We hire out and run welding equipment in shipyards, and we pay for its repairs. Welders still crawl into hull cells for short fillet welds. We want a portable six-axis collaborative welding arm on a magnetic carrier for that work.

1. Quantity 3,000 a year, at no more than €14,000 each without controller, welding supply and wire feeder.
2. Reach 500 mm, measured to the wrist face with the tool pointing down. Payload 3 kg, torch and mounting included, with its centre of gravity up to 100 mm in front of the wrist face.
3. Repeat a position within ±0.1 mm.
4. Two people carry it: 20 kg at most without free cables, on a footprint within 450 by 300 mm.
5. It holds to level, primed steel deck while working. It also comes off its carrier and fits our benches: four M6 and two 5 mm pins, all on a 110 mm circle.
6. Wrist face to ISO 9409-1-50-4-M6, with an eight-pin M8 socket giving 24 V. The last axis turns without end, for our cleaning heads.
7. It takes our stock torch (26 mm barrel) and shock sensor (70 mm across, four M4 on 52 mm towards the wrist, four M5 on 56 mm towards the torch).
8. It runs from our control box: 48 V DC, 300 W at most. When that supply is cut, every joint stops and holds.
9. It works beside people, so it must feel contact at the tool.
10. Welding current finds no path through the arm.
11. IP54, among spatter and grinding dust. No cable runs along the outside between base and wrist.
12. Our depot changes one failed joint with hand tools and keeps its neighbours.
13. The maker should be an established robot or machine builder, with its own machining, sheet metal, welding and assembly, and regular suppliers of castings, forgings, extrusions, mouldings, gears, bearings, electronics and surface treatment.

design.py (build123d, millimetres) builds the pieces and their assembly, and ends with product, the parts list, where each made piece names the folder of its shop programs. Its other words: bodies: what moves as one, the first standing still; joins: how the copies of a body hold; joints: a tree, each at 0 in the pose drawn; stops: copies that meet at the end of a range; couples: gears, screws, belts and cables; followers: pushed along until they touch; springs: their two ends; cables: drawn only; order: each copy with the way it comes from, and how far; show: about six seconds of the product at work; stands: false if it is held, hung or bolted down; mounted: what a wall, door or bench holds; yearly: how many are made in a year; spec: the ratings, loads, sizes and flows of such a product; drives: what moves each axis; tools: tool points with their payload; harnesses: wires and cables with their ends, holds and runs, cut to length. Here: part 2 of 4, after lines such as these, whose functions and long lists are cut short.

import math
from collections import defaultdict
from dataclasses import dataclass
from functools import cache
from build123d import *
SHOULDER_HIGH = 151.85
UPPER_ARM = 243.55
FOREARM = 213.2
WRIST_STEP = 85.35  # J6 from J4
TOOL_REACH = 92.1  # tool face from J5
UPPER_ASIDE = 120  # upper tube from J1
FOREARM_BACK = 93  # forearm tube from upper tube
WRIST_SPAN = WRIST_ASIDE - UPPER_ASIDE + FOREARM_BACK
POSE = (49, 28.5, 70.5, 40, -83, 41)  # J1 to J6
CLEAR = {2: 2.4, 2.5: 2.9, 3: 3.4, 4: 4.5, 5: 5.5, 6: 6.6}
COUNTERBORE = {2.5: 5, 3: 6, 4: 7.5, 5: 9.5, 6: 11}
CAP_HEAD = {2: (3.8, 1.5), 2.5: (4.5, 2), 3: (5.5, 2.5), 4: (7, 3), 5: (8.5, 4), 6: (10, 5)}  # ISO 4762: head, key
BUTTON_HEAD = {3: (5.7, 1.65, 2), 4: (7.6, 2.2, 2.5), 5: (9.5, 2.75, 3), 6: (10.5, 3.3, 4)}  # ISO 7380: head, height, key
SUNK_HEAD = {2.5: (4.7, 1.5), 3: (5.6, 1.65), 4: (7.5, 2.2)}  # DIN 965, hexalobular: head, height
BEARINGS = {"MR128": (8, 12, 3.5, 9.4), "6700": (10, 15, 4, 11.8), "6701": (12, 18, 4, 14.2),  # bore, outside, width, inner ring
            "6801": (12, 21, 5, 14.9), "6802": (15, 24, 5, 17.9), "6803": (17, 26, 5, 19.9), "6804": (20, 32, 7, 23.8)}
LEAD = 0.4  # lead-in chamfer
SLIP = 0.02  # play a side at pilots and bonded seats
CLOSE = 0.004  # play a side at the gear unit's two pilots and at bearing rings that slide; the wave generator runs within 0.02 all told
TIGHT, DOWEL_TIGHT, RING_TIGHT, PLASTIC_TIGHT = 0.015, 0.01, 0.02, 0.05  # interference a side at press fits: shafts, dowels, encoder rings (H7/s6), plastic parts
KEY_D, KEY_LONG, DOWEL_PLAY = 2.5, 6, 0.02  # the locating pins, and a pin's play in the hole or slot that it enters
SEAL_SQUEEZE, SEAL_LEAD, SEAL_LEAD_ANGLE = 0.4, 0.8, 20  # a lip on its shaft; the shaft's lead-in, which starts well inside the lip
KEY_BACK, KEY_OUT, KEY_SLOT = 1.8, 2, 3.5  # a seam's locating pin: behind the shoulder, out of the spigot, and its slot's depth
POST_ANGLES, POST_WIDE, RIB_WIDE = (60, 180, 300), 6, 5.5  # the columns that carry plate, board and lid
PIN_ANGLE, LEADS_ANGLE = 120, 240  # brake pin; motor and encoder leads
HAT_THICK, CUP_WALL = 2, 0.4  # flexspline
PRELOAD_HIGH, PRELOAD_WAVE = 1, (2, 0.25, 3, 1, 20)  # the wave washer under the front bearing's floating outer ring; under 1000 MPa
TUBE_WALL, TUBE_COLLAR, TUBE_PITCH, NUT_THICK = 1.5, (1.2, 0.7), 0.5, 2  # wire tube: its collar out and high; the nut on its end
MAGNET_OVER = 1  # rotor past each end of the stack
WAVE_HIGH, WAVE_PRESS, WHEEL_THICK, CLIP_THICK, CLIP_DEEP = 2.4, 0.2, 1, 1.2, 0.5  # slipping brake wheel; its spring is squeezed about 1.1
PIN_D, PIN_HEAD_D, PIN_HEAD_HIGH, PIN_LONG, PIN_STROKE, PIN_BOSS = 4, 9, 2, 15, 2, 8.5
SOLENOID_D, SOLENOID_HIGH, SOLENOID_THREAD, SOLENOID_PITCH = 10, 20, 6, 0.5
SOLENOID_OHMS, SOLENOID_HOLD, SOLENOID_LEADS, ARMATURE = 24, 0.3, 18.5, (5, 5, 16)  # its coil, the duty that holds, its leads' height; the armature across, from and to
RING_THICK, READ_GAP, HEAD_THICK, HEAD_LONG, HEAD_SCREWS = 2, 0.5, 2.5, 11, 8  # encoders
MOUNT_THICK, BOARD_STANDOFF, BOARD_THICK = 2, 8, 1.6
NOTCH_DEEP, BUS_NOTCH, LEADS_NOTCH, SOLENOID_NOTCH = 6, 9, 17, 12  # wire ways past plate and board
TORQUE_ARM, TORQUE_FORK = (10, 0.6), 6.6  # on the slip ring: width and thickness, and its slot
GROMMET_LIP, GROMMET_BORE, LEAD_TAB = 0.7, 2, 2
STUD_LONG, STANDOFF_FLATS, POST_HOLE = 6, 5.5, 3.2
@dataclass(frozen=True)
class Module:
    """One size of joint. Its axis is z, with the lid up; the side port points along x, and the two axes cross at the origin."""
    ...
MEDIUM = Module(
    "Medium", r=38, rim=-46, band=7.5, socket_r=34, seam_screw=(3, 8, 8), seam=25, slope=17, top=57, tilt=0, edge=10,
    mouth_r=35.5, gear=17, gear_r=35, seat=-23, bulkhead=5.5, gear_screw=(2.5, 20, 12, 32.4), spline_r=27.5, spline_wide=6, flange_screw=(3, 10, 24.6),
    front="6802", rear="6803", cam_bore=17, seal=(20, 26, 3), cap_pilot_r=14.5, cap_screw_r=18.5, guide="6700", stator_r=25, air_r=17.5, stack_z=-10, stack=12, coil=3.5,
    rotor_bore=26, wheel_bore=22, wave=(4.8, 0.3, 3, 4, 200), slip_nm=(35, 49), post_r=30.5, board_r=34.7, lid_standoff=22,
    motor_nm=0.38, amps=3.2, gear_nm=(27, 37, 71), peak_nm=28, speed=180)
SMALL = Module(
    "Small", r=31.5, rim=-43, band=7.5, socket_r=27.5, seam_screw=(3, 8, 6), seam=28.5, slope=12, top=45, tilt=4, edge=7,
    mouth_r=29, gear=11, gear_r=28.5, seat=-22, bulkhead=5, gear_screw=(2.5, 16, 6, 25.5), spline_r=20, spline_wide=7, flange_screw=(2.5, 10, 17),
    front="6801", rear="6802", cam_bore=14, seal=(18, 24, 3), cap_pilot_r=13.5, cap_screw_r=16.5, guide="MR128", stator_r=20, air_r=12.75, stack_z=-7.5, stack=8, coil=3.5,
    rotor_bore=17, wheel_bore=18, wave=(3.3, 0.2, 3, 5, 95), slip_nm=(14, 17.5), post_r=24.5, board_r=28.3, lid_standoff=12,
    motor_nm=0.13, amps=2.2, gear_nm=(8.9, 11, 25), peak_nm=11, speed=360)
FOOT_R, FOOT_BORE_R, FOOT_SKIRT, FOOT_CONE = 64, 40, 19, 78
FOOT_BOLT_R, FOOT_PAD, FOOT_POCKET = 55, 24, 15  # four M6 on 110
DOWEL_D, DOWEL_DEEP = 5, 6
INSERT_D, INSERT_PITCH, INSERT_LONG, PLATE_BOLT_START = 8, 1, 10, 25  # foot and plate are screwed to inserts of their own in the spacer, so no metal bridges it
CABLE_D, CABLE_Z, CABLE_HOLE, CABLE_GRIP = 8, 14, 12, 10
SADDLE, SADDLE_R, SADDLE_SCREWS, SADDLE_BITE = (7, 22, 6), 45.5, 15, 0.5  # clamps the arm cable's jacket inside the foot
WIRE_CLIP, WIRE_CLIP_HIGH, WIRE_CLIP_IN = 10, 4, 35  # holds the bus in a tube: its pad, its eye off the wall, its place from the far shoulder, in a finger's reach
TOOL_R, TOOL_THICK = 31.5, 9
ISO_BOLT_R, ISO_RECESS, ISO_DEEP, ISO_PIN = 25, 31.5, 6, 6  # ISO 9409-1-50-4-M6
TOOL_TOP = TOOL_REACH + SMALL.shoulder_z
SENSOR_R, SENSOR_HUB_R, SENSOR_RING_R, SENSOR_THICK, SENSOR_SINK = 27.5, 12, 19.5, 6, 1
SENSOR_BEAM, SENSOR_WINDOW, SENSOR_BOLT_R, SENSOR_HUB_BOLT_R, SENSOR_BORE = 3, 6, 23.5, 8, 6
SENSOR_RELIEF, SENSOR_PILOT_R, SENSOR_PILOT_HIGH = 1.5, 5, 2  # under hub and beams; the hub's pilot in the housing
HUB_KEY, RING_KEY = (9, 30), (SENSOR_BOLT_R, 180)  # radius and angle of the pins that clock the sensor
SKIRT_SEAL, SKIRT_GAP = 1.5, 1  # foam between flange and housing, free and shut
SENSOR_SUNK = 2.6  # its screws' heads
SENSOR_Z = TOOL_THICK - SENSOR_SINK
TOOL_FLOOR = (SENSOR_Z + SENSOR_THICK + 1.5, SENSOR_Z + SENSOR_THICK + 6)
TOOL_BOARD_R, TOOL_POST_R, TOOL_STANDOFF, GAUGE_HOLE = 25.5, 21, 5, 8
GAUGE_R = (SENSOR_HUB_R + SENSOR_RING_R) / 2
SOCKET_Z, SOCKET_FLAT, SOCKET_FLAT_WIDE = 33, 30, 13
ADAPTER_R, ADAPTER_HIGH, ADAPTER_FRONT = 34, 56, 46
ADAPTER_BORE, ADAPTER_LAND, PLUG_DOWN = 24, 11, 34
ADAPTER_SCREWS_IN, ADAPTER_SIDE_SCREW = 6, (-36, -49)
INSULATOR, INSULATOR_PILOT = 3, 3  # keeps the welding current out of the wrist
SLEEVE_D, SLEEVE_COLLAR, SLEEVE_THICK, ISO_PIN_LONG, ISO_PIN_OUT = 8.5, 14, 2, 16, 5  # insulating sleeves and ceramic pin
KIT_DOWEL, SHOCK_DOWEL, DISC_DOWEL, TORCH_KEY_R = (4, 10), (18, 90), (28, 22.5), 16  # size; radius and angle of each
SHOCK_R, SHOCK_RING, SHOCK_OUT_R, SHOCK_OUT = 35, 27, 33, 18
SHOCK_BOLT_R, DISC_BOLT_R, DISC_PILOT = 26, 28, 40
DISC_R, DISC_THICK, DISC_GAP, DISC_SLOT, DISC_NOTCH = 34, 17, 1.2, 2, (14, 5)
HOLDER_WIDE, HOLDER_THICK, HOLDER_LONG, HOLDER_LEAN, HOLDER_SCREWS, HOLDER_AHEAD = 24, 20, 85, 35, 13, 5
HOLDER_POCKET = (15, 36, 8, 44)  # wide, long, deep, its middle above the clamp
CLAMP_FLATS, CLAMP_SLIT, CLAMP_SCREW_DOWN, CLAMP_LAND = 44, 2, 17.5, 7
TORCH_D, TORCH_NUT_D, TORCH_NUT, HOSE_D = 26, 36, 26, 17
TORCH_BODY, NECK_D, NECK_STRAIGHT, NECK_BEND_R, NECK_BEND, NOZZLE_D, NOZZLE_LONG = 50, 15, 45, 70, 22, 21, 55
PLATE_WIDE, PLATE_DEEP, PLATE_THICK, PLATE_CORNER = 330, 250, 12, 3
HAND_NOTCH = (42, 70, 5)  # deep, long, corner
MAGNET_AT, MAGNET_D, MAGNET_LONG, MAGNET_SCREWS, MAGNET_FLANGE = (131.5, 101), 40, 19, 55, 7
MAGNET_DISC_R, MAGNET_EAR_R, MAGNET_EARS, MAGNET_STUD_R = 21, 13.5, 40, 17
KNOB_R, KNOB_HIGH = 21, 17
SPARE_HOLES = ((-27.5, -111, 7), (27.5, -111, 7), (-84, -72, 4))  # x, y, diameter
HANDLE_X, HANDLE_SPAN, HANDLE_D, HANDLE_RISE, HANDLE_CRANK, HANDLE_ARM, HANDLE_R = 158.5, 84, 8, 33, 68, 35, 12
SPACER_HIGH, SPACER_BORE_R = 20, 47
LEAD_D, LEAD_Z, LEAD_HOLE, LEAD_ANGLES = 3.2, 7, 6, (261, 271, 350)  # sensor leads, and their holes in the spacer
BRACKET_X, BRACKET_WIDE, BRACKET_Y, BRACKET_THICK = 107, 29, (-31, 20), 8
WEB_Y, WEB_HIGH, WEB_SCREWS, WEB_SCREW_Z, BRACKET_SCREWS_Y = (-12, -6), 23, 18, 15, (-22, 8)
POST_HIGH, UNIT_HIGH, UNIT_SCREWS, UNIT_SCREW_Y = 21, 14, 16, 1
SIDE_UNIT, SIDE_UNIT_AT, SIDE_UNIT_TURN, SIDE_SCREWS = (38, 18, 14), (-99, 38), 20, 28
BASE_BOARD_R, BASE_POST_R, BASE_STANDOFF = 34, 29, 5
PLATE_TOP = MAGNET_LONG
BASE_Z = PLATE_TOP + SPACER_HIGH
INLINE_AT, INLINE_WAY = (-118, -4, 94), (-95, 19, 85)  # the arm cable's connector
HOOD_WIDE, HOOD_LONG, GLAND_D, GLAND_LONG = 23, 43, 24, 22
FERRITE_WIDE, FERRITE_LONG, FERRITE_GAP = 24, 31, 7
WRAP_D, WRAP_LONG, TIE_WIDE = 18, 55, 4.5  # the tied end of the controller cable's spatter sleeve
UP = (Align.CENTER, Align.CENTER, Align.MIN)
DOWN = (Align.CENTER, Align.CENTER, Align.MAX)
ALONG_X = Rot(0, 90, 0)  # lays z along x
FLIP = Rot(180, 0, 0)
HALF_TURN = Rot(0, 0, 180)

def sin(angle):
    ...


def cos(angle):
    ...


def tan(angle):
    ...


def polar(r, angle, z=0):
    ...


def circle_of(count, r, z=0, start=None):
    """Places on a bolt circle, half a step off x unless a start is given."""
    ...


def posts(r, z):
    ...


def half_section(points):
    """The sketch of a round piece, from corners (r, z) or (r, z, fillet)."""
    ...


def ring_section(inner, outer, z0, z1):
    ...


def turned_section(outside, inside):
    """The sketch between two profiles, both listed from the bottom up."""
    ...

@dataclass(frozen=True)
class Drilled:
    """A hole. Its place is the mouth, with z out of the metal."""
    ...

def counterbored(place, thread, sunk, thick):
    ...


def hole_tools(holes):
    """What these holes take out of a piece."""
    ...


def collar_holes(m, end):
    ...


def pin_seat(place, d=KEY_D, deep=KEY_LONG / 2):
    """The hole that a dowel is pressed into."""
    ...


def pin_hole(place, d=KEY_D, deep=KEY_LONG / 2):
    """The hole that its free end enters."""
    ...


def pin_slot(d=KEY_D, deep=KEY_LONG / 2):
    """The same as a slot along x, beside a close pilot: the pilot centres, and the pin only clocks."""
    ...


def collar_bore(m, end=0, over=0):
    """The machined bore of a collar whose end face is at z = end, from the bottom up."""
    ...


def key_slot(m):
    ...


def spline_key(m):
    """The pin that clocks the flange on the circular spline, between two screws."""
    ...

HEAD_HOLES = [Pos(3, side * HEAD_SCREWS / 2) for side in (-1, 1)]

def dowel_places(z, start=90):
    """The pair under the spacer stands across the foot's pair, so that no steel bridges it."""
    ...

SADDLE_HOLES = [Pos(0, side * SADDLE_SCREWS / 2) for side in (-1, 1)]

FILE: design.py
# ================================================================ tool end
def tool_housing_profiles():
    skirt, neck, room = TOOL_THICK + SKIRT_GAP, TOOL_TOP - SMALL.band, TOOL_BOARD_R + 0.7
    return ([(TOOL_R - LEAD, skirt), (TOOL_R, skirt + LEAD), (TOOL_R, neck), (SMALL.collar_r, neck), (SMALL.collar_r, TOOL_TOP)],
            [(SENSOR_R + 0.5, skirt), (SENSOR_R + 0.5, TOOL_FLOOR[0]), (SENSOR_PILOT_R + 0.3, TOOL_FLOOR[0]), (SENSOR_PILOT_R, TOOL_FLOOR[0] + 0.3), (SENSOR_PILOT_R, TOOL_FLOOR[1]),
             (room, TOOL_FLOOR[1]), (room, neck), *collar_bore(SMALL, TOOL_TOP)])


def tool_floor_holes():
    thick, z = TOOL_FLOOR[1] - TOOL_FLOOR[0], TOOL_FLOOR[1]
    return ([Drilled(p, CLEAR[3], thick, "through") for p in circle_of(6, SENSOR_HUB_BOLT_R, z, start=0)] + [Drilled(polar(GAUGE_R, 90, z), GAUGE_HOLE, thick, "through")]
            + [Drilled(p, 3, thick, "tapped through") for p in posts(TOOL_POST_R, z)])


def hub_pin_slot():
    """Through the floor, for the pin in the sensor's hub"""
    return polar(*HUB_KEY, TOOL_FLOOR[0]) * pin_slot(deep=TOOL_FLOOR[1] - TOOL_FLOOR[0])


TOOL_END = Pos(0, 0, TOOL_TOP) * HALF_TURN
SOCKET_PLACE = Pos(SOCKET_FLAT, 0, SOCKET_Z) * ALONG_X


def tool_side_holes():
    return collar_holes(SMALL, TOOL_END) + [Drilled(SOCKET_PLACE, 8, 4.5, "tapped through", fine=0.5)]


@cache
def make_tool_housing():
    with BuildPart() as housing:
        revolve(turned_section(*tool_housing_profiles()), Axis.Z)
        with Locations(SOCKET_PLACE):
            Box(SOCKET_FLAT_WIDE, TOOL_R, 3, align=UP, mode=Mode.SUBTRACT)
        add(TOOL_END * key_slot(SMALL), mode=Mode.SUBTRACT)
        add(hub_pin_slot(), mode=Mode.SUBTRACT)
        add(hole_tools(tool_floor_holes() + tool_side_holes()), mode=Mode.SUBTRACT)
    return housing.part


@cache
def make_skirt_seal():
    with BuildPart() as seal:
        with BuildSketch():
            Circle(TOOL_R - LEAD)
            Circle(SENSOR_R + 0.1, mode=Mode.SUBTRACT)
        extrude(amount=SKIRT_SEAL)
    return seal.part


def sensor_profiles():
    hub_top, pilot = TOOL_FLOOR[0] - SENSOR_Z, SENSOR_PILOT_R - SLIP / 2
    top = hub_top + SENSOR_PILOT_HIGH
    return ([(SENSOR_R - SLIP - LEAD, 0), (SENSOR_R - SLIP, LEAD), (SENSOR_R - SLIP, SENSOR_THICK), (SENSOR_HUB_R, SENSOR_THICK), (SENSOR_HUB_R, hub_top),
             (pilot, hub_top), (pilot, top - 0.3), (pilot - 0.3, top)],
            [(SENSOR_RING_R, 0), (SENSOR_RING_R, SENSOR_RELIEF), (SENSOR_BORE / 2, SENSOR_RELIEF), (SENSOR_BORE / 2, top)])


def sensor_bolts(z):
    return [polar(SENSOR_BOLT_R, quarter + side * 20, z) for quarter in range(0, 360, 90) for side in (-1, 1)]


def sensor_holes():
    hub_top = TOOL_FLOOR[0] - SENSOR_Z
    return ([h for p in sensor_bolts(SENSOR_THICK) for h in counterbored(p, 3, SENSOR_SUNK, SENSOR_THICK)]
            + [Drilled(p, 3, hub_top, "tapped through") for p in circle_of(6, SENSOR_HUB_BOLT_R, hub_top, start=0)]
            + [pin_seat(polar(*HUB_KEY, hub_top))])


def ring_pin_slot():
    """Through the sensor's ring, for the pin in the tool flange"""
    return polar(*RING_KEY) * pin_slot(deep=SENSOR_THICK)


WINDOW_START = math.degrees(math.asin((SENSOR_BEAM + SENSOR_WINDOW) / 2 / GAUGE_R))


@cache
def make_force_sensor():
    """A hub and a ring on four measuring beams"""
    with BuildPart() as sensor:
        revolve(turned_section(*sensor_profiles()), Axis.Z)
        with BuildSketch():
            with PolarLocations(0, 4):
                SlotArc(Edge.make_circle(GAUGE_R, start_angle=WINDOW_START, end_angle=90 - WINDOW_START), SENSOR_WINDOW)
        extrude(amount=SENSOR_THICK, dir=(0, 0, 1), mode=Mode.SUBTRACT)
        add(ring_pin_slot(), mode=Mode.SUBTRACT)
        add(hole_tools(sensor_holes()), mode=Mode.SUBTRACT)
    return sensor.part


def tool_flange_profiles():
    """The outside, the ISO recess, and the sensor's seat with its relief."""
    recess = ISO_RECESS / 2
    return ([(TOOL_R - 1, 0), (TOOL_R, 1), (TOOL_R, TOOL_THICK - LEAD), (TOOL_R - LEAD, TOOL_THICK)],
            [(recess + LEAD, 0), (recess, LEAD), (recess, ISO_DEEP), (0, ISO_DEEP), (0, SENSOR_Z - 0.5), (SENSOR_RING_R, SENSOR_Z - 0.5),
             (SENSOR_RING_R, SENSOR_Z), (SENSOR_R, SENSOR_Z), (SENSOR_R, TOOL_THICK)])


def tool_flange_holes():
    """Those in the tool face, and those in the sensor's seat."""
    return ([Drilled(p * FLIP, 6, TOOL_THICK, "tapped through") for p in circle_of(4, ISO_BOLT_R)] + [Drilled(Pos(ISO_BOLT_R, 0) * FLIP, ISO_PIN, 5.5, "reamed")],
            [Drilled(p, 3, 5.5, "tapped") for p in sensor_bolts(SENSOR_Z)] + [pin_seat(polar(*RING_KEY, SENSOR_Z))])


@cache
def make_tool_flange():
    with BuildPart() as flange:
        revolve(turned_section(*tool_flange_profiles()), Axis.Z)
        add(hole_tools(sum(tool_flange_holes(), [])), mode=Mode.SUBTRACT)
    return flange.part


@cache
def make_tool_board():
    with BuildPart() as board:
        with BuildSketch():
            Circle(TOOL_BOARD_R)
            with Locations(*posts(TOOL_POST_R, 0)):
                Circle(POST_HOLE / 2, mode=Mode.SUBTRACT)
            with Locations(polar(GAUGE_R, 90)):
                Circle(GAUGE_HOLE / 2, mode=Mode.SUBTRACT)
        extrude(amount=BOARD_THICK)
    return board.part


# ================================================================ torch kit
def insulator_profile():
    """From its pilot in the adapter up to the ISO 9409-1 pilot."""
    lower, upper, low = ADAPTER_BORE / 2 - SLIP, ISO_RECESS / 2 - SLIP, -INSULATOR - INSULATOR_PILOT
    return [(lower - LEAD, low), (lower, low + LEAD), (lower, -INSULATOR), (TOOL_R, -INSULATOR), (TOOL_R, 0), (upper, 0), (upper, INSULATOR_PILOT - LEAD), (upper - LEAD, INSULATOR_PILOT)]


def insulator_holes():
    return [Drilled(p, SLEEVE_D + 0.3, INSULATOR, "through") for p in circle_of(4, ISO_BOLT_R)] + [Drilled(Pos(ISO_BOLT_R, 0), ISO_PIN + 0.2, INSULATOR, "through")]


@cache
def make_torch_insulator():
    profile = insulator_profile()
    with BuildPart() as insulator:
        revolve(half_section([(0, profile[0][1]), *profile, (0, INSULATOR_PILOT)]), Axis.Z)
        add(hole_tools(insulator_holes()), mode=Mode.SUBTRACT)
    return insulator.part


def adapter_outline():
    with BuildSketch() as outline:
        Rectangle(2 * ADAPTER_R, ADAPTER_FRONT, align=(Align.CENTER, Align.MAX))
        fillet(outline.vertices().group_by(Axis.Y)[0], 2)
        Circle(ADAPTER_R)
    return outline.sketch


PLUG_PLACE = Pos(0, -ADAPTER_FRONT, -PLUG_DOWN) * Rot(90, 0, 0)
CORNER_SCREWS = [Pos(side * (ADAPTER_R - ADAPTER_SCREWS_IN), ADAPTER_SCREWS_IN - ADAPTER_FRONT, -INSULATOR) for side in (-1, 1)]
FLANK_SCREW = Pos(-ADAPTER_R, *ADAPTER_SIDE_SCREW) * Rot(0, -90, 0)
FLANK_HOLE = Drilled(FLANK_SCREW, 3, 6, "tapped")


def adapter_holes():
    """From below, from above and from the front."""
    high, (dowel, long) = ADAPTER_HIGH - INSULATOR, KIT_DOWEL
    below = [h for p in circle_of(4, ISO_BOLT_R, -ADAPTER_HIGH)
             for h in (Drilled(p * FLIP, SLEEVE_COLLAR + 0.5, ADAPTER_HIGH - ADAPTER_LAND, "flat"), Drilled(p * FLIP, SLEEVE_D + 0.3, high, "through"))]
    below += [Drilled(p * FLIP, 4, 9.5, "tapped") for p in circle_of(4, SHOCK_BOLT_R, -ADAPTER_HIGH, start=0)] + [pin_seat(polar(*SHOCK_DOWEL, -ADAPTER_HIGH) * FLIP, dowel, long / 2)]
    above = [Drilled(Pos(0, 0, -INSULATOR), ADAPTER_BORE, high + 0.5, "reamed"), Drilled(Pos(ISO_BOLT_R, 0, -INSULATOR), ISO_PIN, ISO_PIN_LONG - ISO_PIN_OUT - INSULATOR, "reamed")]
    return (below, above + [Drilled(p, 4, 9.5, "tapped") for p in CORNER_SCREWS],
            [Drilled(PLUG_PLACE, 12, 12, "tapped", fine=1), Drilled(PLUG_PLACE, 9, ADAPTER_FRONT - ADAPTER_BORE / 2 + 2, "through")])


@cache
def make_torch_adapter():
    with BuildPart() as adapter:
        extrude(Pos(0, 0, -ADAPTER_HIGH) * adapter_outline(), ADAPTER_HIGH - INSULATOR)
        for holes in (*adapter_holes(), [FLANK_HOLE]):
            for tool in hole_tools(holes):
                add(tool, mode=Mode.SUBTRACT)
        chamfer(adapter.edges().filter_by(GeomType.CIRCLE).filter_by(lambda e: abs(e.radius - ADAPTER_BORE / 2) < 0.001), LEAD)
    return adapter.part


def disc_profile():
    pilot, low = DISC_PILOT / 2 - SLIP, -DISC_GAP - DISC_THICK
    return [(DISC_R - 1, low), (DISC_R, low + 1), (DISC_R, -DISC_GAP - 0.5), (DISC_R - 0.5, -DISC_GAP), (SHOCK_OUT_R - 1, -DISC_GAP), (SHOCK_OUT_R - 1, 0),
            (pilot, 0), (pilot, 2 - LEAD), (pilot - LEAD, 2)]


def disc_holes():
    thick = DISC_GAP + DISC_THICK
    return ([Drilled(p, CLEAR[5], thick, "through") for p in circle_of(4, DISC_BOLT_R)] + [pin_seat(polar(*DISC_DOWEL), KIT_DOWEL[0], KIT_DOWEL[1] / 2)]
            + [h for side in (-1, 1) for h in counterbored(Pos(side * HOLDER_SCREWS / 2, 0, 2), 5, thick - DISC_SLOT - 6, thick + 2)])


DISC_NOTCHES = [Drilled(p * FLIP, *DISC_NOTCH, "flat") for p in circle_of(4, DISC_BOLT_R, -DISC_GAP - DISC_THICK)]  # the screws' recesses break through the rim


@cache
def make_holder_disc():
    low = -DISC_GAP - DISC_THICK
    with BuildPart() as disc:
        revolve(half_section([(0, low), *disc_profile(), (0, 2)]), Axis.Z)
        with Locations((0, 0, low)):  # keys the holder
            Box(HOLDER_WIDE + 0.1, 3 * DISC_R, DISC_SLOT, align=UP, mode=Mode.SUBTRACT)
        add(hole_tools(disc_holes() + DISC_NOTCHES), mode=Mode.SUBTRACT)
    return disc.part


HOLDER_SEAT = Pos(0, HOLDER_LONG) * Rot(HOLDER_LEAN - 90, 0, 0)  # the slanted end, with z toward the wrist
TORCH_KEY = Pos(0, TORCH_KEY_R, HOLDER_THICK / 2)  # the pin that the torch's collar is notched for


def holder_outline():
    with BuildSketch() as outline:
        RegularPolygon(CLAMP_FLATS / 2, 8, major_radius=False, rotation=22.5)
        Rectangle(HOLDER_WIDE, HOLDER_LONG + HOLDER_THICK / 2 * tan(HOLDER_LEAN) - 1, align=(Align.CENTER, Align.MIN))
        fillet(outline.vertices().filter_by(lambda v: abs(abs(v.X) - HOLDER_WIDE / 2) < 0.001 and v.Y < CLAMP_FLATS), 7)
    return outline.sketch


def holder_holes():
    """In the slanted end, and across the slit."""
    screw = Pos(0, -CLAMP_SCREW_DOWN) * ALONG_X
    return ([Drilled(HOLDER_SEAT * Pos(side * HOLDER_SCREWS / 2, -HOLDER_AHEAD), 5, 9.5, "tapped") for side in (-1, 1)],
            [Drilled(screw * Pos(0, 0, 20), COUNTERBORE[4], 20 - CLAMP_LAND, "flat"), Drilled(screw * Pos(0, 0, CLAMP_LAND), CLEAR[4], CLAMP_LAND, "flat"),
             Drilled(screw * Pos(0, 0, -CLAMP_SLIT / 2), 4, 17, "tapped through")])


@cache
def make_torch_holder():
    wide, long, deep, middle = HOLDER_POCKET
    with BuildPart() as holder:
        extrude(holder_outline(), HOLDER_THICK / 2, both=True)
        split(bisect_by=Plane(HOLDER_SEAT), keep=Keep.BOTTOM)
        Cylinder(TORCH_D / 2, HOLDER_THICK, mode=Mode.SUBTRACT)
        with Locations((0, -CLAMP_SCREW_DOWN)):
            Box(CLAMP_SLIT, CLAMP_FLATS - TORCH_D, HOLDER_THICK, mode=Mode.SUBTRACT)
        with BuildSketch(Pos(0, middle, HOLDER_THICK / 2)):
            RectangleRounded(wide, long, 3.5)
        extrude(amount=-deep, mode=Mode.SUBTRACT)
        add(hole_tools(sum(holder_holes(), [pin_seat(TORCH_KEY)])), mode=Mode.SUBTRACT)
    return holder.part


# ================================================================ carrier; z = 0 is the plate's top
MAGNET_PLACES = [Pos(sx * MAGNET_AT[0], sy * MAGNET_AT[1]) for sy in (-1, 1) for sx in (-1, 1)]
MAGNET_HOLES = [Pos(side * MAGNET_SCREWS / 2, 0) for side in (-1, 1)]
HANDLE_PLACES = [polar(HANDLE_X, angle) for angle in (0, 180)]
HANDLE_FEET = [Pos(0, side * HANDLE_SPAN / 2) for side in (-1, 1)]
SIDE_PLACE = Pos(*SIDE_UNIT_AT) * Rot(0, 0, SIDE_UNIT_TURN)
SIDE_HOLES = [Pos(side * SIDE_SCREWS / 2, 0) for side in (-1, 1)]


def plate_outline():
    deep, long, corner = HAND_NOTCH
    with BuildSketch() as outline:
        Rectangle(PLATE_WIDE, PLATE_DEEP)
        chamfer(outline.vertices(), PLATE_CORNER)
        with GridLocations(PLATE_WIDE, 0, 2, 1):
            RectangleRounded(2 * deep, long, corner + 0.5, mode=Mode.SUBTRACT)
    return outline.sketch


def plate_bolts(z):
    return circle_of(4, FOOT_BOLT_R, z, PLATE_BOLT_START)


def plate_holes():
    tapped = [(p * q, 4) for p in MAGNET_PLACES for q in MAGNET_HOLES] + [(Pos(BRACKET_X, y), 5) for y in BRACKET_SCREWS_Y]
    tapped += [(p, 3) for p in posts(BASE_POST_R, 0) + [SIDE_PLACE * q for q in SIDE_HOLES]]
    plain = [(p * q, CLEAR[5]) for p in HANDLE_PLACES for q in HANDLE_FEET] + [(Pos(x, y), d) for x, y, d in SPARE_HOLES] + [(p, CLEAR[6]) for p in plate_bolts(0)]
    return ([Drilled(p, d, PLATE_THICK, "tapped through") for p, d in tapped] + [Drilled(p, d, PLATE_THICK, "through") for p, d in plain]
            + [Drilled(p, DOWEL_D - 2 * DOWEL_TIGHT, DOWEL_DEEP, "reamed") for p in dowel_places(0, 0)])


@cache
def make_carrier_plate():
    with BuildPart() as plate:
        extrude(plate_outline(), -PLATE_THICK)
        with Locations(*MAGNET_PLACES):
            Hole(MAGNET_D / 2 + 0.1)
        add(hole_tools(plate_holes()), mode=Mode.SUBTRACT)
    return plate.part


def spacer_profiles():
    return ([(FOOT_R - 0.5, 0), (FOOT_R, 0.5), (FOOT_R, SPACER_HIGH - 0.5), (FOOT_R - 0.5, SPACER_HIGH)], [(SPACER_BORE_R, 0), (SPACER_BORE_R, SPACER_HIGH)])


LEAD_PLACES = [polar(FOOT_R, angle, LEAD_Z) * ALONG_X for angle in LEAD_ANGLES]
INSERT_PLACES = (circle_of(4, FOOT_BOLT_R, SPACER_HIGH), [p * FLIP for p in plate_bolts(0)])


def spacer_holes():
    """From above, from below, and for the sensor leads."""
    above, below = ([Drilled(p, INSERT_D, INSERT_LONG + 2, "tapped", fine=INSERT_PITCH) for p in side] for side in INSERT_PLACES)
    return (above + [Drilled(p, DOWEL_D - 0.04, DOWEL_DEEP, "reamed") for p in dowel_places(SPACER_HIGH)],
            below + [Drilled(p * FLIP, DOWEL_D + 0.1, DOWEL_DEEP + 1) for p in dowel_places(0, 0)],
            [Drilled(p, LEAD_HOLE, FOOT_R - SPACER_BORE_R + 1, "through") for p in LEAD_PLACES])


@cache
def make_spacer():
    with BuildPart() as spacer:
        revolve(turned_section(*spacer_profiles()), Axis.Z)
        add(hole_tools(sum(spacer_holes(), [])), mode=Mode.SUBTRACT)
    return spacer.part


HANDLE_HOLES = [Drilled(p * FLIP, 5, 9, "tapped") for p in HANDLE_FEET]


@cache
def make_handle():
    out, high, half = HANDLE_ARM * sin(HANDLE_CRANK), HANDLE_RISE + HANDLE_ARM * cos(HANDLE_CRANK), HANDLE_SPAN / 2
    corners = [Vector(p) for p in ((0, -half, 0), (0, -half, HANDLE_RISE), (out, -half, high), (out, half, high), (0, half, HANDLE_RISE), (0, half, 0))]
    with BuildPart() as handle:
        with BuildLine() as path:
            here = corners[0]
            for before, corner, after in zip(corners, corners[1:], corners[2:]):
                way_in, way_out = (corner - before).normalized(), (after - corner).normalized()
                leg = HANDLE_R * tan(way_in.get_angle(way_out) / 2)
                Line(here, corner - way_in * leg)
                here = corner + way_out * leg
                TangentArc(corner - way_in * leg, here, tangent=way_in)
            Line(here, corners[-1])
        with BuildSketch(HANDLE_FEET[0]):
            Circle(HANDLE_D / 2)
        sweep(path=path.wire())
        add(hole_tools(HANDLE_HOLES), mode=Mode.SUBTRACT)
    return handle.part


def bracket_holes():
    """Through the base, and through the web."""
    return ([Drilled(Pos(0, BRACKET_SCREWS_Y[0], BRACKET_THICK), CLEAR[5], BRACKET_THICK, "through"), Drilled(Pos(0, BRACKET_SCREWS_Y[1], BRACKET_THICK), 10.5, 3, "flat"),
             Drilled(Pos(0, BRACKET_SCREWS_Y[1], BRACKET_THICK), CLEAR[5], BRACKET_THICK, "through")],
            [Drilled(p, CLEAR[4], WEB_Y[1] - WEB_Y[0], "through") for p in web_places(WEB_Y[0], WEB_SCREW_Z)])


def web_places(y, z):
    return [Pos(side * WEB_SCREWS / 2, y, z) * Rot(90, 0, 0) for side in (-1, 1)]


BRACKET_SECTION = [(BRACKET_Y[0], 0), (BRACKET_Y[1], 0), (BRACKET_Y[1], BRACKET_THICK), (WEB_Y[1], BRACKET_THICK), (WEB_Y[1], WEB_HIGH),
                   (WEB_Y[0], WEB_HIGH), (WEB_Y[0], BRACKET_THICK), (BRACKET_Y[0], BRACKET_THICK)]


@cache
def make_sensor_bracket():
    with BuildPart() as bracket:
        with BuildSketch(Plane.YZ):
            Polygon(*BRACKET_SECTION, align=None)
        extrude(amount=BRACKET_WIDE / 2, both=True)
        add(hole_tools(sum(bracket_holes(), [])), mode=Mode.SUBTRACT)
    return bracket.part


UNIT_HOLES = [Pos(side * UNIT_SCREWS / 2, UNIT_SCREW_Y) for side in (-1, 1)]


def post_holes():
    return [Drilled(p, 4, 7.5, "tapped") for p in web_places(WEB_Y[1], WEB_SCREW_Z - BRACKET_THICK) + [Pos(0, 0, POST_HIGH) * q for q in UNIT_HOLES]]


@cache
def make_sensor_post():
    with BuildPart() as post:
        with Locations((0, (WEB_Y[1] + BRACKET_Y[1]) / 2)):
            Box(BRACKET_WIDE, BRACKET_Y[1] - WEB_Y[1], POST_HIGH, align=UP)
        add(hole_tools(post_holes()), mode=Mode.SUBTRACT)
    return post.part


@cache
def make_base_board():
    with BuildPart() as board:
        with BuildSketch():
            Circle(BASE_BOARD_R)
            with Locations(*posts(BASE_POST_R, 0)):
                Circle(POST_HOLE / 2, mode=Mode.SUBTRACT)
        extrude(amount=BOARD_THICK)
    return board.part


# ================================================================ bought: fasteners
@cache
def make_cap_screw(thread, length):
    head, key = CAP_HEAD[thread]
    r, tip = thread / 2, 0.12 * thread
    with BuildPart() as screw:
        revolve(half_section([(0, -length), (r - tip, -length), (r, tip - length), (r, 0), (head / 2, 0), (head / 2, 0.9 * thread), (head / 2 - 0.08 * thread, thread), (0, thread)]), Axis.Z)
        with BuildSketch(Plane.XY.offset(thread)):
            RegularPolygon(key / 2, 6, major_radius=False)
        extrude(amount=-0.55 * thread, mode=Mode.SUBTRACT)
    return screw.part


@cache
def make_button_screw(thread, length):
    head, high, key = BUTTON_HEAD[thread]
    r, tip = thread / 2, 0.12 * thread
    with BuildPart() as screw:
        revolve(half_section([(0, -length), (r - tip, -length), (r, tip - length), (r, 0), (head / 2, 0), (head / 2, 0.15 * high),
                              (0.41 * head, 0.65 * high, high), (0.22 * head, high), (0, high)]), Axis.Z)
        with BuildSketch(Plane.XY.offset(high)):
            RegularPolygon(key / 2, 6, major_radius=False)
        extrude(amount=-0.65 * high, mode=Mode.SUBTRACT)
    return screw.part


@cache
def make_seam_screw(thread, length):
    head, high = SUNK_HEAD[thread]
    r = thread / 2
    with BuildPart() as screw:
        revolve(half_section([(0, -length), (r - 0.3, -length), (r, 0.3 - length), (r, -high), (head / 2, head / 2 - r - high), (head / 2, 0), (0, 0)]), Axis.Z)
        with BuildSketch():  # hexalobular socket
            Circle(0.47 * thread)
            with PolarLocations(0.52 * thread, 6):
                Circle(0.18 * thread, mode=Mode.SUBTRACT)
        extrude(amount=-0.3 * thread, mode=Mode.SUBTRACT)
    return screw.part


def stud_long(high):
    return min(STUD_LONG, high - 0.5)


@cache
def make_standoff(high):
    with BuildPart() as standoff:
        with BuildSketch():
            RegularPolygon(STANDOFF_FLATS / 2, 6, major_radius=False, rotation=30)
        extrude(amount=high)
        Cylinder(1.5, stud_long(high), align=DOWN)
        with Locations((0, 0, high)):
            Cylinder(1.5, stud_long(high), align=DOWN, mode=Mode.SUBTRACT)
    return standoff.part


@cache
def make_dowel(d, long):
    with BuildPart() as dowel:
        Cylinder(d / 2, long, align=UP)
        chamfer(dowel.edges().filter_by(GeomType.CIRCLE), d / 10)
    return dowel.part


@cache
def make_insert():
    with BuildPart() as insert:
        revolve(half_section([(3, 0), (INSERT_D / 2, 0), (INSERT_D / 2, 0.5 - INSERT_LONG), (INSERT_D / 2 - 0.5, -INSERT_LONG), (3, -INSERT_LONG)]), Axis.Z)
    return insert.part


@cache
def make_tube_nut(m):
    with BuildPart() as nut:
        with BuildSketch():
            RegularPolygon(m.tube_thread / 2 + 1, 6, major_radius=False)
            Circle(m.tube_thread / 2, mode=Mode.SUBTRACT)
        extrude(amount=NUT_THICK)
    return nut.part


@cache
def make_saddle():
    with BuildPart() as saddle:
        Box(*SADDLE, align=UP)
        fillet(saddle.edges().filter_by(Axis.Z), 2)
        with Locations(Pos(0, 0, -SADDLE_BITE) * ALONG_X):
            Cylinder(CABLE_D / 2, SADDLE[0], mode=Mode.SUBTRACT)
        with Locations(*SADDLE_HOLES):
            Hole(CLEAR[3] / 2)
    return saddle.part


@cache
def make_ring(bore, outside, high):
    """A washer, an encoder ring, or the ring of a ball bearing."""
    with BuildPart() as ring:
        revolve(ring_section(bore / 2, outside / 2, 0, high), Axis.Z)
        chamfer(ring.edges().filter_by(GeomType.CIRCLE), min(0.25, high / 5))
    return ring.part


def ball_row(number, play=0):
    _, _, wide, shoulder = BEARINGS[number]
    r = shoulder / 2 + play
    return half_section([(r - 0.2, wide / 2 - 0.7), (r + 0.5, wide / 2), (r - 0.2, wide / 2 + 0.7)])


@cache
def make_inner_ring(number):
    bore, _, wide, shoulder = BEARINGS[number]
    with BuildPart() as ring:
        add(make_ring(bore, shoulder, wide))
        revolve(ball_row(number), Axis.Z)
    return ring.part


@cache
def make_outer_ring(number):
    _, outside, wide, shoulder = BEARINGS[number]
    with BuildPart() as ring:
        add(make_ring(shoulder + 0.1, outside, wide))
        revolve(ball_row(number, 0.05), Axis.Z, mode=Mode.SUBTRACT)
    return ring.part


@cache
def make_bush(bore, outside, long, flange, thick):
    """A flanged bush or grommet; its flange stands on z = 0."""
    lead = min(0.3, (outside - bore) / 4)
    with BuildPart() as bush:
        revolve(half_section([(bore / 2, -long), (outside / 2 - lead, -long), (outside / 2, lead - long), (outside / 2, 0), (flange / 2, 0), (flange / 2, thick, thick / 2), (bore / 2, thick)]), Axis.Z)
    return bush.part

@cache
def make_wave_washer(bore, sizes, high):
    """One turn, or several nested."""
    wide, thick, waves, turns, _ = sizes
    step = thick + 0.01
    wave, inner = (high - thick - (turns - 1) * step) / 2 + WAVE_PRESS, bore / 2
    rims = [Edge.make_spline([(r * cos(a), r * sin(a), wave - WAVE_PRESS + wave * cos(waves * a)) for a in range(0, 360, 15)], periodic=True) for r in (inner, inner + wide)]
    with BuildPart() as washer:
        for turn in range(turns):
            extrude(Pos(0, 0, turn * step) * Face.make_surface_from_curves(*rims), amount=thick, dir=(0, 0, 1))
    return washer.part


def preload_bore(m):
    return BEARINGS[m.front][1] - 0.5 - 2 * PRELOAD_WAVE[0]


@cache
def make_circlip(shaft):
    inner, lug, gap = shaft / 2 - CLIP_DEEP, 3.9, 3.6
    with BuildPart() as clip:
        with BuildSketch():
            with Locations((0, 0.5)):
                Circle(inner + 2)
            Rectangle(gap + 8, inner + lug, align=(Align.CENTER, Align.MAX))
            Circle(inner + lug, mode=Mode.INTERSECT)
            Circle(inner, mode=Mode.SUBTRACT)
            Rectangle(gap, 2 * shaft, align=(Align.CENTER, Align.MAX), mode=Mode.SUBTRACT)
            with Locations(*[(side * (gap / 2 + 2), -inner - 1.2) for side in (-1, 1)]):
                Circle(1, mode=Mode.SUBTRACT)
        extrude(amount=CLIP_THICK)
    return clip.part


# ================================================================ bought: gear unit, motor, brake and encoders
@cache
def make_circular_spline(m):
    thread, _, r = m.flange_screw
    outer = m.spline_r - CLOSE
    with BuildPart() as spline:
        revolve(half_section([(m.tooth_r + 0.1, m.spline_z), (outer - LEAD, m.spline_z), (outer, m.spline_z + LEAD), (outer, m.race_z), (m.tooth_r + 0.1, m.race_z)]), Axis.Z)
        with Locations(*circle_of(m.seam_screw[2], r, m.spline_z, start=0)):
            Hole(thread / 2)
        add(spline_key(m) * pin_slot(), mode=Mode.SUBTRACT)
    return spline.part


@cache
def make_flexspline(m):
    thread, _, count, r = m.gear_screw
    inner, outer, hat_r = m.tooth_r - CUP_WALL, m.gear_r - SLIP, m.spline_r + 2
    with BuildPart() as hat:
        revolve(half_section([(inner, m.spline_z + 0.5), (m.tooth_r, m.spline_z + 0.5), (m.tooth_r, m.seat - 1, 1), (hat_r, m.seat - 1), (hat_r, m.seat - HAT_THICK),
                              (outer, m.seat - HAT_THICK), (outer, m.seat - LEAD), (outer - LEAD, m.seat), (hat_r, m.seat), (hat_r, m.seat - 1 + CUP_WALL),
                              (inner, m.seat - 1 + CUP_WALL, 1 + CUP_WALL)]), Axis.Z)
        with Locations(*circle_of(count, r, m.seat)):
            Hole(CLEAR[thread] / 2)
    return hat.part


@cache
def make_wave_generator(m):
    bore, outer, low = m.cam_bore / 2, m.tooth_r - CUP_WALL - 0.05, m.spline_z + 0.7
    with BuildPart() as cam:
        revolve(half_section([(bore, low), (outer - 3, low), (outer - 3, low + 1), (outer - 1, low + 1), (outer - 1, low), (outer, low), (outer, m.race_z),
                              (bore + 2.5, m.race_z), (bore + 2.5, m.race_z + 2), (bore + LEAD, m.race_z + 2), (bore, m.race_z + 2 - LEAD)]), Axis.Z)
    return cam.part


def raceway(m, r):
    middle, vee = (m.race_z + 2.5 + m.seat - HAT_THICK) / 2, 2 if m is MEDIUM else 2.5
    return [(r, middle - vee), (r + vee, middle), (r, middle + vee), (r, m.seat - HAT_THICK)]


@cache
def make_roller_inner(m):
    """The inner ring with its row of crossed rollers."""
    with BuildPart() as ring:
        revolve(half_section([(m.tooth_r + 1, m.race_z), (m.spline_r, m.race_z), *raceway(m, m.spline_r), (m.tooth_r + 1, m.seat - HAT_THICK)]), Axis.Z)
    return ring.part


@cache
def make_roller_outer(m):
    thread, _, count, r = m.gear_screw
    inner, outer = m.spline_r + 0.06, m.gear_r - CLOSE
    with BuildPart() as ring:
        revolve(half_section([(outer, m.race_z), (m.spline_r + 2.5, m.race_z), (m.spline_r + 2.5, m.race_z + 2.5), (inner, m.race_z + 2.5), *raceway(m, inner), (outer, m.seat - HAT_THICK)]), Axis.Z)
        with Locations(*circle_of(count, r, m.race_z)):
            Hole(CLEAR[thread] / 2)
    return ring.part


@cache
def make_lip_seal(shaft, outside, wide):
    lip, case = shaft / 2 - SEAL_SQUEEZE, outside / 2 + 0.05
    with BuildPart() as seal:
        revolve(half_section([(lip, 0.3), (lip + 1.1, 0.3), (lip + 1.6, wide - 1), (case - 0.9, wide - 1), (case - 0.9, 0), (case, 0),
                              (case, wide - 0.3), (case - 0.3, wide), (lip + 1, wide), (lip, 0.9)]), Axis.Z)
    return seal.part


def slots(m):
    return 12 if m is SMALL else 18


@cache
def make_stator(m):
    with BuildPart() as stator:
        with BuildSketch():
            Circle(m.stator_r - SLIP)
            Circle(m.air_r, mode=Mode.SUBTRACT)
            with PolarLocations(m.air_r, slots(m)):
                Rectangle(2.4, 1.2, mode=Mode.SUBTRACT)
        extrude(amount=m.stack)
    return stator.part


@cache
def make_windings(m):
    inner = m.air_r + 1.3
    with BuildPart() as windings:
        for root, tip in ((0, -m.coil), (m.stack, m.stack + m.coil)):
            revolve(half_section([(inner, root), (m.coil_r, root), (m.coil_r, tip, 1), (inner, tip, 1)]), Axis.Z)
        with Locations(polar(m.coil_r - 1, LEADS_ANGLE, m.stack + 0.5)):  # carries the three leads out past the brake wheel
            Box(m.board_r - m.coil_r, 6, LEAD_TAB - 0.5, align=(Align.MIN, Align.CENTER, Align.MIN))
    return windings.part


@cache
def make_rotor(m):
    bore, outer, top = m.rotor_bore / 2, m.air_r - 0.5, m.stack + MAGNET_OVER
    with BuildPart() as rotor:
        revolve(half_section([(bore, -MAGNET_OVER), (outer, -MAGNET_OVER), (outer, top), (bore + LEAD, top), (bore, top - LEAD)]), Axis.Z)
        with PolarLocations(outer, slots(m) + 2):  # between the magnets
            Box(3.6, 0.5, 4 * m.stack, mode=Mode.SUBTRACT)
    return rotor.part


@cache
def make_solenoid():
    r, nose, (d, low, high) = SOLENOID_D / 2, SOLENOID_THREAD / 2, ARMATURE
    with BuildPart() as body:
        revolve(half_section([(1.05, -3), (nose, -3), (nose, 0), (r, 0), (r, SOLENOID_HIGH), (1.05, SOLENOID_HIGH),
                              (1.05, high + PIN_STROKE), (d / 2 + 0.05, high + PIN_STROKE), (d / 2 + 0.05, low), (1.05, low)]), Axis.Z)
    return body.part


@cache
def make_plunger():
    """Switched on; its upper end is the release button."""
    d, low, high = ARMATURE
    tip = SMALL.pin_z + PIN_HEAD_HIGH - SMALL.mount_z - MOUNT_THICK
    with BuildPart() as plunger:
        revolve(half_section([(0, tip), (1, tip), (1, low), (d / 2, low), (d / 2, high), (1, high), (1, SOLENOID_HIGH + 1), (0, SOLENOID_HIGH + 1)]), Axis.Z)
    return plunger.part


@cache
def make_motor_head():
    with BuildPart() as head:
        Box(HEAD_LONG, HEAD_SCREWS + 5, HEAD_THICK, align=DOWN)
        with Locations(*HEAD_HOLES):
            Hole(1)
    return head.part


@cache
def make_bus_grommet():
    """Sits in the board's notch, with its origin at the board's rim, and grips the bus."""
    with BuildPart() as grommet:
        for z, high, lip in ((-1, 1, GROMMET_LIP), (0, BOARD_THICK, 0), (BOARD_THICK, 1, GROMMET_LIP)):
            with BuildSketch(Plane.XY.offset(z)):
                RectangleRounded(2 * (NOTCH_DEEP + lip), BUS_NOTCH + 2 * lip, 2.5 + lip)
            extrude(amount=high)
        split(bisect_by=Plane.YZ.offset(-0.4), keep=Keep.BOTTOM)
        with Locations((-NOTCH_DEEP / 2, 0)):
            Hole(GROMMET_BORE / 2)
            Box(NOTCH_DEEP, 0.3, 8, align=(Align.MIN, Align.CENTER, Align.CENTER), mode=Mode.SUBTRACT)
    return grommet.part


@cache
def make_axis_grommet(m):
    """Sits in the board's middle, grips the bus, and leads it straight into the wire tube."""
    hole, bore, lip = m.tube_d / 2, GROMMET_BORE / 2, m.tube_d / 2 + GROMMET_LIP
    with BuildPart() as grommet:
        revolve(half_section([(bore + 0.8, -1), (lip - 0.5, -1), (lip, 0), (hole, 0), (hole, BOARD_THICK), (lip, BOARD_THICK), (lip, BOARD_THICK + 1),
                              (bore + 0.8, BOARD_THICK + 1), (bore, BOARD_THICK), (bore, 0)]), Axis.Z)
    return grommet.part


@cache
def make_wire_clip(bore):
    """Its pad lies on a bore of this radius, with the origin in the pad's middle and x outward."""
    with BuildPart() as clip:
        with BuildSketch():
            Rectangle(4, WIRE_CLIP)
            with Locations((-bore, 0)):
                Circle(bore, mode=Mode.INTERSECT)
            with Locations((-WIRE_CLIP_HIGH, 0)):
                Circle(2.8)
                Circle(GROMMET_BORE / 2, mode=Mode.SUBTRACT)
                Rectangle(3, 0.6, align=(Align.MAX, Align.CENTER), mode=Mode.SUBTRACT)
        extrude(amount=WIRE_CLIP / 2, both=True)
    return clip.part


@cache
def make_output_ring(m):
    """A steel cup with the magnetic tracks on its rim; its nose stands on the guide bearing's inner ring."""
    bore, nose, cup, outer, under = m.tube_thread / 2, BEARINGS[m.guide][3] / 2, m.tube_thread / 2 + 4, m.reader_r + 2, m.guide_top + 0.5
    with BuildPart() as ring:
        revolve(half_section([(bore, m.guide_top), (nose, m.guide_top), (nose, under), (outer, under), (outer, m.tube_top), (cup, m.tube_top),
                              (cup, m.tube_top - NUT_THICK), (bore, m.tube_top - NUT_THICK)]), Axis.Z)
    return ring.part


@cache
def make_output_head():
    with BuildPart() as head:
        Box(5, 7, HEAD_THICK, align=DOWN)
    return head.part


@cache
def make_slip_ring_rotor():
    with BuildPart() as rotor:
        Cylinder(SMALL.tube_bore / 2 + PLASTIC_TIGHT, 10, align=DOWN)
        Cylinder(2, 4, align=UP)
    return rotor.part


@cache
def make_slip_ring_stator():
    """Rides on its rotor; an arm forked round a standoff keeps it from turning, so the board lifts off over it."""
    low = SMALL.tube_top + 0.3 - SMALL.board_z - BOARD_THICK
    with BuildPart() as stator:
        revolve(half_section([(2.05, low), (6, low), (6, -BOARD_THICK), (4.3, -BOARD_THICK), (4.3, 3), (0, 3), (0, low + 3.8), (2.05, low + 3.8)]), Axis.Z)
        with BuildSketch(polar(SMALL.post_r + 2, POST_ANGLES[0], low)):
            Rectangle(SMALL.post_r - 1, TORQUE_ARM[0], align=(Align.MAX, Align.CENTER))
            Rectangle(11, TORQUE_FORK, mode=Mode.SUBTRACT)
        extrude(amount=TORQUE_ARM[1])
    return stator.part


@cache
def make_gauge_foil():
    """Silicon strain gauges on the four beams, on one foil."""
    with BuildPart() as foil:
        with BuildSketch():
            Circle(SENSOR_RING_R + 0.7)
            Circle(SENSOR_RING_R - 0.6, mode=Mode.SUBTRACT)
            with PolarLocations(GAUGE_R + 0.5, 4):
                Rectangle(7, SENSOR_BEAM - 0.6)
        extrude(amount=0.2)
    return foil.part


# ================================================================ bought: connectors and welding kit
@cache
def make_panel_socket(thread, long):
    with BuildPart() as socket:
        Cylinder(thread / 2, long, align=DOWN)
        with BuildSketch():
            RegularPolygon(thread / 2 + 1, 6, major_radius=False)
        extrude(amount=2)
        Cylinder(thread / 2, 8, align=UP)
    return socket.part


@cache
def make_angled_plug(thread, d, high, arm):
    """Screws onto a panel socket; the cable leaves along x, d / 2 under the top."""
    with BuildPart() as plug:
        revolve(half_section([(thread / 2, 2), (0.42 * d, 2), (0.42 * d, 8), (d / 2, 8), (d / 2, high, 0.3 * d), (0, high), (0, 8.2), (thread / 2, 8.2)]), Axis.Z)
        with Locations(Pos(0, 0, high - d / 2) * ALONG_X):
            Cone(0.3 * d, 2.8, arm, align=UP)
    return plug.part


@cache
def make_shock_ring():
    with BuildPart() as ring:
        revolve(half_section([(0, -SHOCK_RING), (SHOCK_R, -SHOCK_RING, 1.5), (SHOCK_R, 0, 1), (ADAPTER_BORE / 2 - 0.2, 0), (ADAPTER_BORE / 2 - 0.2, 2, 0.5), (0, 2)]), Axis.Z)
        add(hole_tools([h for p in circle_of(4, SHOCK_BOLT_R, -SHOCK_RING, start=0) for h in counterbored(p * FLIP, 4, 5, SHOCK_RING)]), mode=Mode.SUBTRACT)
        add(hole_tools([pin_hole(polar(*SHOCK_DOWEL), KIT_DOWEL[0], KIT_DOWEL[1] / 2)]), mode=Mode.SUBTRACT)
    return ring.part


@cache
def make_shock_flange():
    with BuildPart() as flange:
        revolve(half_section([(0, 2.5), (DISC_PILOT / 2, 2.5), (DISC_PILOT / 2, LEAD), (DISC_PILOT / 2 + LEAD, 0), (SHOCK_OUT_R, 0, 0.5), (SHOCK_OUT_R, SHOCK_OUT), (0, SHOCK_OUT)]), Axis.Z)
        with Locations(*circle_of(4, SHOCK_BOLT_R, start=0)):
            Hole(COUNTERBORE[4] / 2)
        with Locations(*circle_of(4, DISC_BOLT_R)):
            Cylinder(2.5, 10, align=UP, mode=Mode.SUBTRACT)
        add(polar(*DISC_DOWEL) * pin_slot(KIT_DOWEL[0], KIT_DOWEL[1] / 2), mode=Mode.SUBTRACT)
    return flange.part


@cache
def make_torch_body():
    r, back = TORCH_D / 2 - SLIP, HOLDER_THICK / 2
    with BuildPart() as body:
        revolve(half_section([(0, -TORCH_BODY), (NECK_D / 2 + 2, -TORCH_BODY), (r, 12 - TORCH_BODY), (r, back), (TORCH_NUT_D / 2, back), (TORCH_NUT_D / 2, back + 14, 3),
                              (HOSE_D / 2 + 4, back + 16), (HOSE_D / 2 + 3, back + TORCH_NUT, 2), (0, back + TORCH_NUT)]), Axis.Z)
        with Locations(TORCH_KEY * Pos(0, 1)):
            Box(KEY_D + DOWEL_PLAY, 5, KEY_SLOT, align=UP, mode=Mode.SUBTRACT)  # keyway
    return body.part


NOZZLE_PLACE = Pos(0, -NECK_BEND_R, -NECK_STRAIGHT) * Rot(-NECK_BEND, 0, 0) * Pos(0, NECK_BEND_R)


@cache
def make_torch_neck():
    with BuildPart() as neck:
        with BuildLine() as path:
            Line((0, 0, 0), (0, 0, -NECK_STRAIGHT))
            TangentArc((0, 0, -NECK_STRAIGHT), NOZZLE_PLACE.position, tangent=(0, 0, -1))
        with BuildSketch():
            Circle(NECK_D / 2)
            Circle(2, mode=Mode.SUBTRACT)  # liner
        sweep(path=path.wire())
    return neck.part


@cache
def make_gas_nozzle():
    r = NOZZLE_D / 2
    with BuildPart() as nozzle:
        revolve(half_section([(5, 0), (r, 0, 1), (r, 20 - NOZZLE_LONG), (r - 2.5, -NOZZLE_LONG), (r - 3.7, -NOZZLE_LONG), (r - 1.5, 20 - NOZZLE_LONG), (r - 1.5, -10), (5, -10)]), Axis.Z)
    return nozzle.part


@cache
def make_contact_tip():
    """Gas diffuser and contact tip, with the wire's stick-out."""
    with BuildPart() as tip:
        revolve(half_section([(0, 0), (5, 0), (5, -26), (3, -28), (3, 4 - NOZZLE_LONG), (0.6, -NOZZLE_LONG), (0.6, -NOZZLE_LONG - 12), (0, -NOZZLE_LONG - 12)]), Axis.Z)
    return tip.part


@cache
def make_magnet_body():
    with BuildPart() as body:
        Cylinder(MAGNET_D / 2, MAGNET_LONG, align=DOWN)
        chamfer(body.edges().sort_by(Axis.Z)[0], 0.5)
        with Locations(*circle_of(4, MAGNET_STUD_R)):
            Hole(1.25, 6)
    return body.part


@cache
def make_magnet_flange():
    with BuildPart() as flange:
        with BuildSketch() as outline:
            with GridLocations(MAGNET_EARS, 0, 2, 1):
                Circle(MAGNET_EAR_R)
            Circle(MAGNET_DISC_R)
            fillet(outline.vertices().filter_by(lambda v: abs(v.Y) > 1), 3)
        extrude(amount=MAGNET_FLANGE)
        fillet(flange.edges().group_by(Axis.Z)[-1], 1.2)
        with Locations(*[p * Pos(0, 0, MAGNET_FLANGE) for p in MAGNET_HOLES]):
            CounterBoreHole(CLEAR[4] / 2, 4.1, 2.5)
        with Locations(FLIP):
            CounterBoreHole(4.05, 7.05, 2.15)
        with Locations(*circle_of(4, MAGNET_STUD_R, MAGNET_FLANGE)):
            CounterBoreHole(CLEAR[2.5] / 2, COUNTERBORE[2.5] / 2, 2)
    return flange.part


@cache
def make_magnet_knob():
    with BuildPart() as knob:
        with BuildSketch(Plane.XY.offset(4)) as lobes:
            Circle(KNOB_R)
            with PolarLocations(KNOB_R + 19, 3, start_angle=0):
                Circle(28, mode=Mode.SUBTRACT)
            fillet(lobes.vertices(), 5)
        extrude(amount=KNOB_HIGH - 4)
        fillet(knob.edges().group_by(Axis.Z)[-1], 3)
        with Locations((0, 0, 0.1)):
            Cylinder(10, 5, align=UP)
            Cylinder(4, MAGNET_FLANGE, align=DOWN)
        with Locations((0, 0, 0.1 - MAGNET_FLANGE)):
            Cylinder(7, 2, align=UP)  # captive under the flange
    return knob.part


@cache
def make_front_sensor():
    with BuildPart() as unit:
        with Locations((0, (WEB_Y[0] + BRACKET_Y[1]) / 2)):
            Box(BRACKET_WIDE, BRACKET_Y[1] - WEB_Y[0], UNIT_HIGH, align=UP)
        chamfer(unit.edges(), 0.8)
        with Locations(Pos(-BRACKET_WIDE / 2, UNIT_SCREW_Y + 4, UNIT_HIGH / 2) * ALONG_X):
            Cylinder(4.5, 4, align=DOWN)  # lead's grip
        with Locations(Pos(0, BRACKET_Y[1], UNIT_HIGH / 2) * Rot(90, 0, 0)):
            Cylinder(4, 1, align=UP, mode=Mode.SUBTRACT)  # lens
        with Locations(*UNIT_HOLES):
            Hole(CLEAR[4] / 2)
    return unit.part


@cache
def make_side_sensor():
    long, _, high = SIDE_UNIT
    with BuildPart() as unit:
        Box(*SIDE_UNIT, align=UP)
        fillet(unit.edges().filter_by(Axis.Z), 4)
        chamfer(unit.edges().group_by(Axis.Z)[-1], 1)
        with Locations(Pos(-long / 2, 0, high / 2) * ALONG_X):
            Cylinder(3.5, 0.8, align=UP, mode=Mode.SUBTRACT)  # lens
        with Locations(*[p * Pos(0, 0, high) for p in SIDE_HOLES]):
            CounterBoreHole(CLEAR[3] / 2, COUNTERBORE[3] / 2, 3.5)
    return unit.part


@cache
def make_hood(latch):
    """Half of the inline connector, from its gland at z = 0."""
    r = GLAND_D / 2
    with BuildPart() as hood:
        with BuildSketch(Plane.XY.offset(GLAND_LONG)):
            RectangleRounded(HOOD_WIDE, HOOD_WIDE, 4)
        extrude(amount=HOOD_LONG)
        chamfer(hood.edges().group_by(Axis.Z)[-1], 0.6)  # the seam between the halves
        revolve(half_section([(r - 1.5, GLAND_LONG), (r + 4, GLAND_LONG), (r + 4, GLAND_LONG + 16)]), Axis.Z, mode=Mode.SUBTRACT)  # its corners taper to the gland
        revolve(half_section([(0, 0), (r - 1.5, 0, 4), (r - 1.5, 8), (r - 3, 8), (r - 3, GLAND_LONG - 5), (r - 0.5, GLAND_LONG - 5), (r - 0.5, GLAND_LONG - 1), (r - 3, GLAND_LONG), (0, GLAND_LONG)]), Axis.Z)
        with BuildSketch(Plane.XY.offset(6)):
            RegularPolygon(r + 0.5, 6)
        extrude(amount=9)
        if latch:
            with Locations(Pos(0, 0, GLAND_LONG + HOOD_LONG - 7) * Rot(90, 0, 0)):
                Cylinder(6.5, HOOD_WIDE + 4)
                Cylinder(2.5, HOOD_WIDE + 6)
            with Locations((HOOD_WIDE / 2 - 3, 0, GLAND_LONG + HOOD_LONG - 6)):
                Box(14, HOOD_WIDE + 3, 10)
    return hood.part


@cache
def make_ferrite():
    """A clip-on ferrite, on the first length of the controller's cable."""
    with BuildPart() as ferrite:
        with Locations((0, 0, FERRITE_GAP)):
            Box(FERRITE_WIDE, FERRITE_WIDE, FERRITE_LONG, align=UP)
        chamfer(ferrite.edges().filter_by(Axis.Z), 4)
        with Locations(*circle_of(2, FERRITE_WIDE / 2, FERRITE_GAP)):  # the seam of its two shells
            Box(1.2, 0.6, FERRITE_LONG, align=UP, mode=Mode.SUBTRACT)
        with Locations(*[p for share in (0.25, 0.75) for p in circle_of(2, FERRITE_WIDE / 2, FERRITE_GAP + share * FERRITE_LONG)]):  # hinges and catches
            Box(1.6, 5, 5)
        Cylinder(CABLE_D / 2, FERRITE_GAP, align=UP)
    return ferrite.part


@cache
def make_cable_wrap():
    with BuildPart() as wrap:
        revolve(half_section([(0, 0), (WRAP_D / 2 - 2.5, 0), (WRAP_D / 2, 14, 20), (WRAP_D / 2, WRAP_LONG), (0, WRAP_LONG)]), Axis.Z)
    return wrap.part


@cache
def make_cable_tie():
    with BuildPart() as tie:
        with BuildSketch():
            Circle(WRAP_D / 2 + 1.3)
            with Locations((WRAP_D / 2 + 3, 0)):
                Rectangle(5.5, 6)
            Circle(WRAP_D / 2, mode=Mode.SUBTRACT)
        extrude(amount=TIE_WIDE)
    return tie.part


# ================================================================ where each copy stands, and how it gets there
J1 = Pos(0, 0, BASE_Z + SHOULDER_HIGH) * Rot(0, 0, POSE[0])
J2 = J1 * Pos(UPPER_ASIDE, 0, 0) * ALONG_X * Rot(0, 0, 180 + POSE[1])
J3 = J2 * Pos(UPPER_ARM, 0, 0) * Rot(0, 0, 180)
BEND = J3 * Rot(0, 0, 180 - POSE[2]) * Pos(0, 0, -FOREARM_BACK)
J4 = BEND * Pos(FOREARM, 0, 0) * Rot(0, 180, 0)
NEXT_WRIST = Rot(0, -90, 0) * FLIP
J5 = J4 * Rot(0, 0, POSE[3]) * Pos(0, 0, -WRIST_SPAN) * NEXT_WRIST
J6 = J5 * Rot(0, 0, POSE[4]) * Pos(0, 0, -WRIST_STEP) * NEXT_WRIST
TOOL = J6 * Rot(0, 0, POSE[5]) * Pos(0, 0, -TOOL_REACH)
PLATE, FOOT = Pos(0, 0, PLATE_TOP), Pos(0, 0, BASE_Z)
DISC = TOOL * Pos(0, 0, -ADAPTER_HIGH - SHOCK_RING - SHOCK_OUT)
TORCH = DISC * Pos(0, HOLDER_AHEAD, DISC_SLOT - DISC_GAP - DISC_THICK) * HOLDER_SEAT.inverse()
INLINE = Plane(INLINE_AT, x_dir=Vector(INLINE_WAY).cross(Vector(0, -1, 1)) * -1, z_dir=INLINE_WAY).location
WRAP = INLINE * Pos(0, 0, 2 * (GLAND_LONG + HOOD_LONG) + FERRITE_GAP + FERRITE_LONG)


@dataclass(frozen=True)
class Joint:
    name: str
    size: Module
    frame: Location
    housing: str
    port: float
    body: str  # carries the housing
    out_body: str  # carries the output flange
    out_turn: float

    out_frame = property(lambda j: j.frame * Rot(0, 0, j.out_turn))
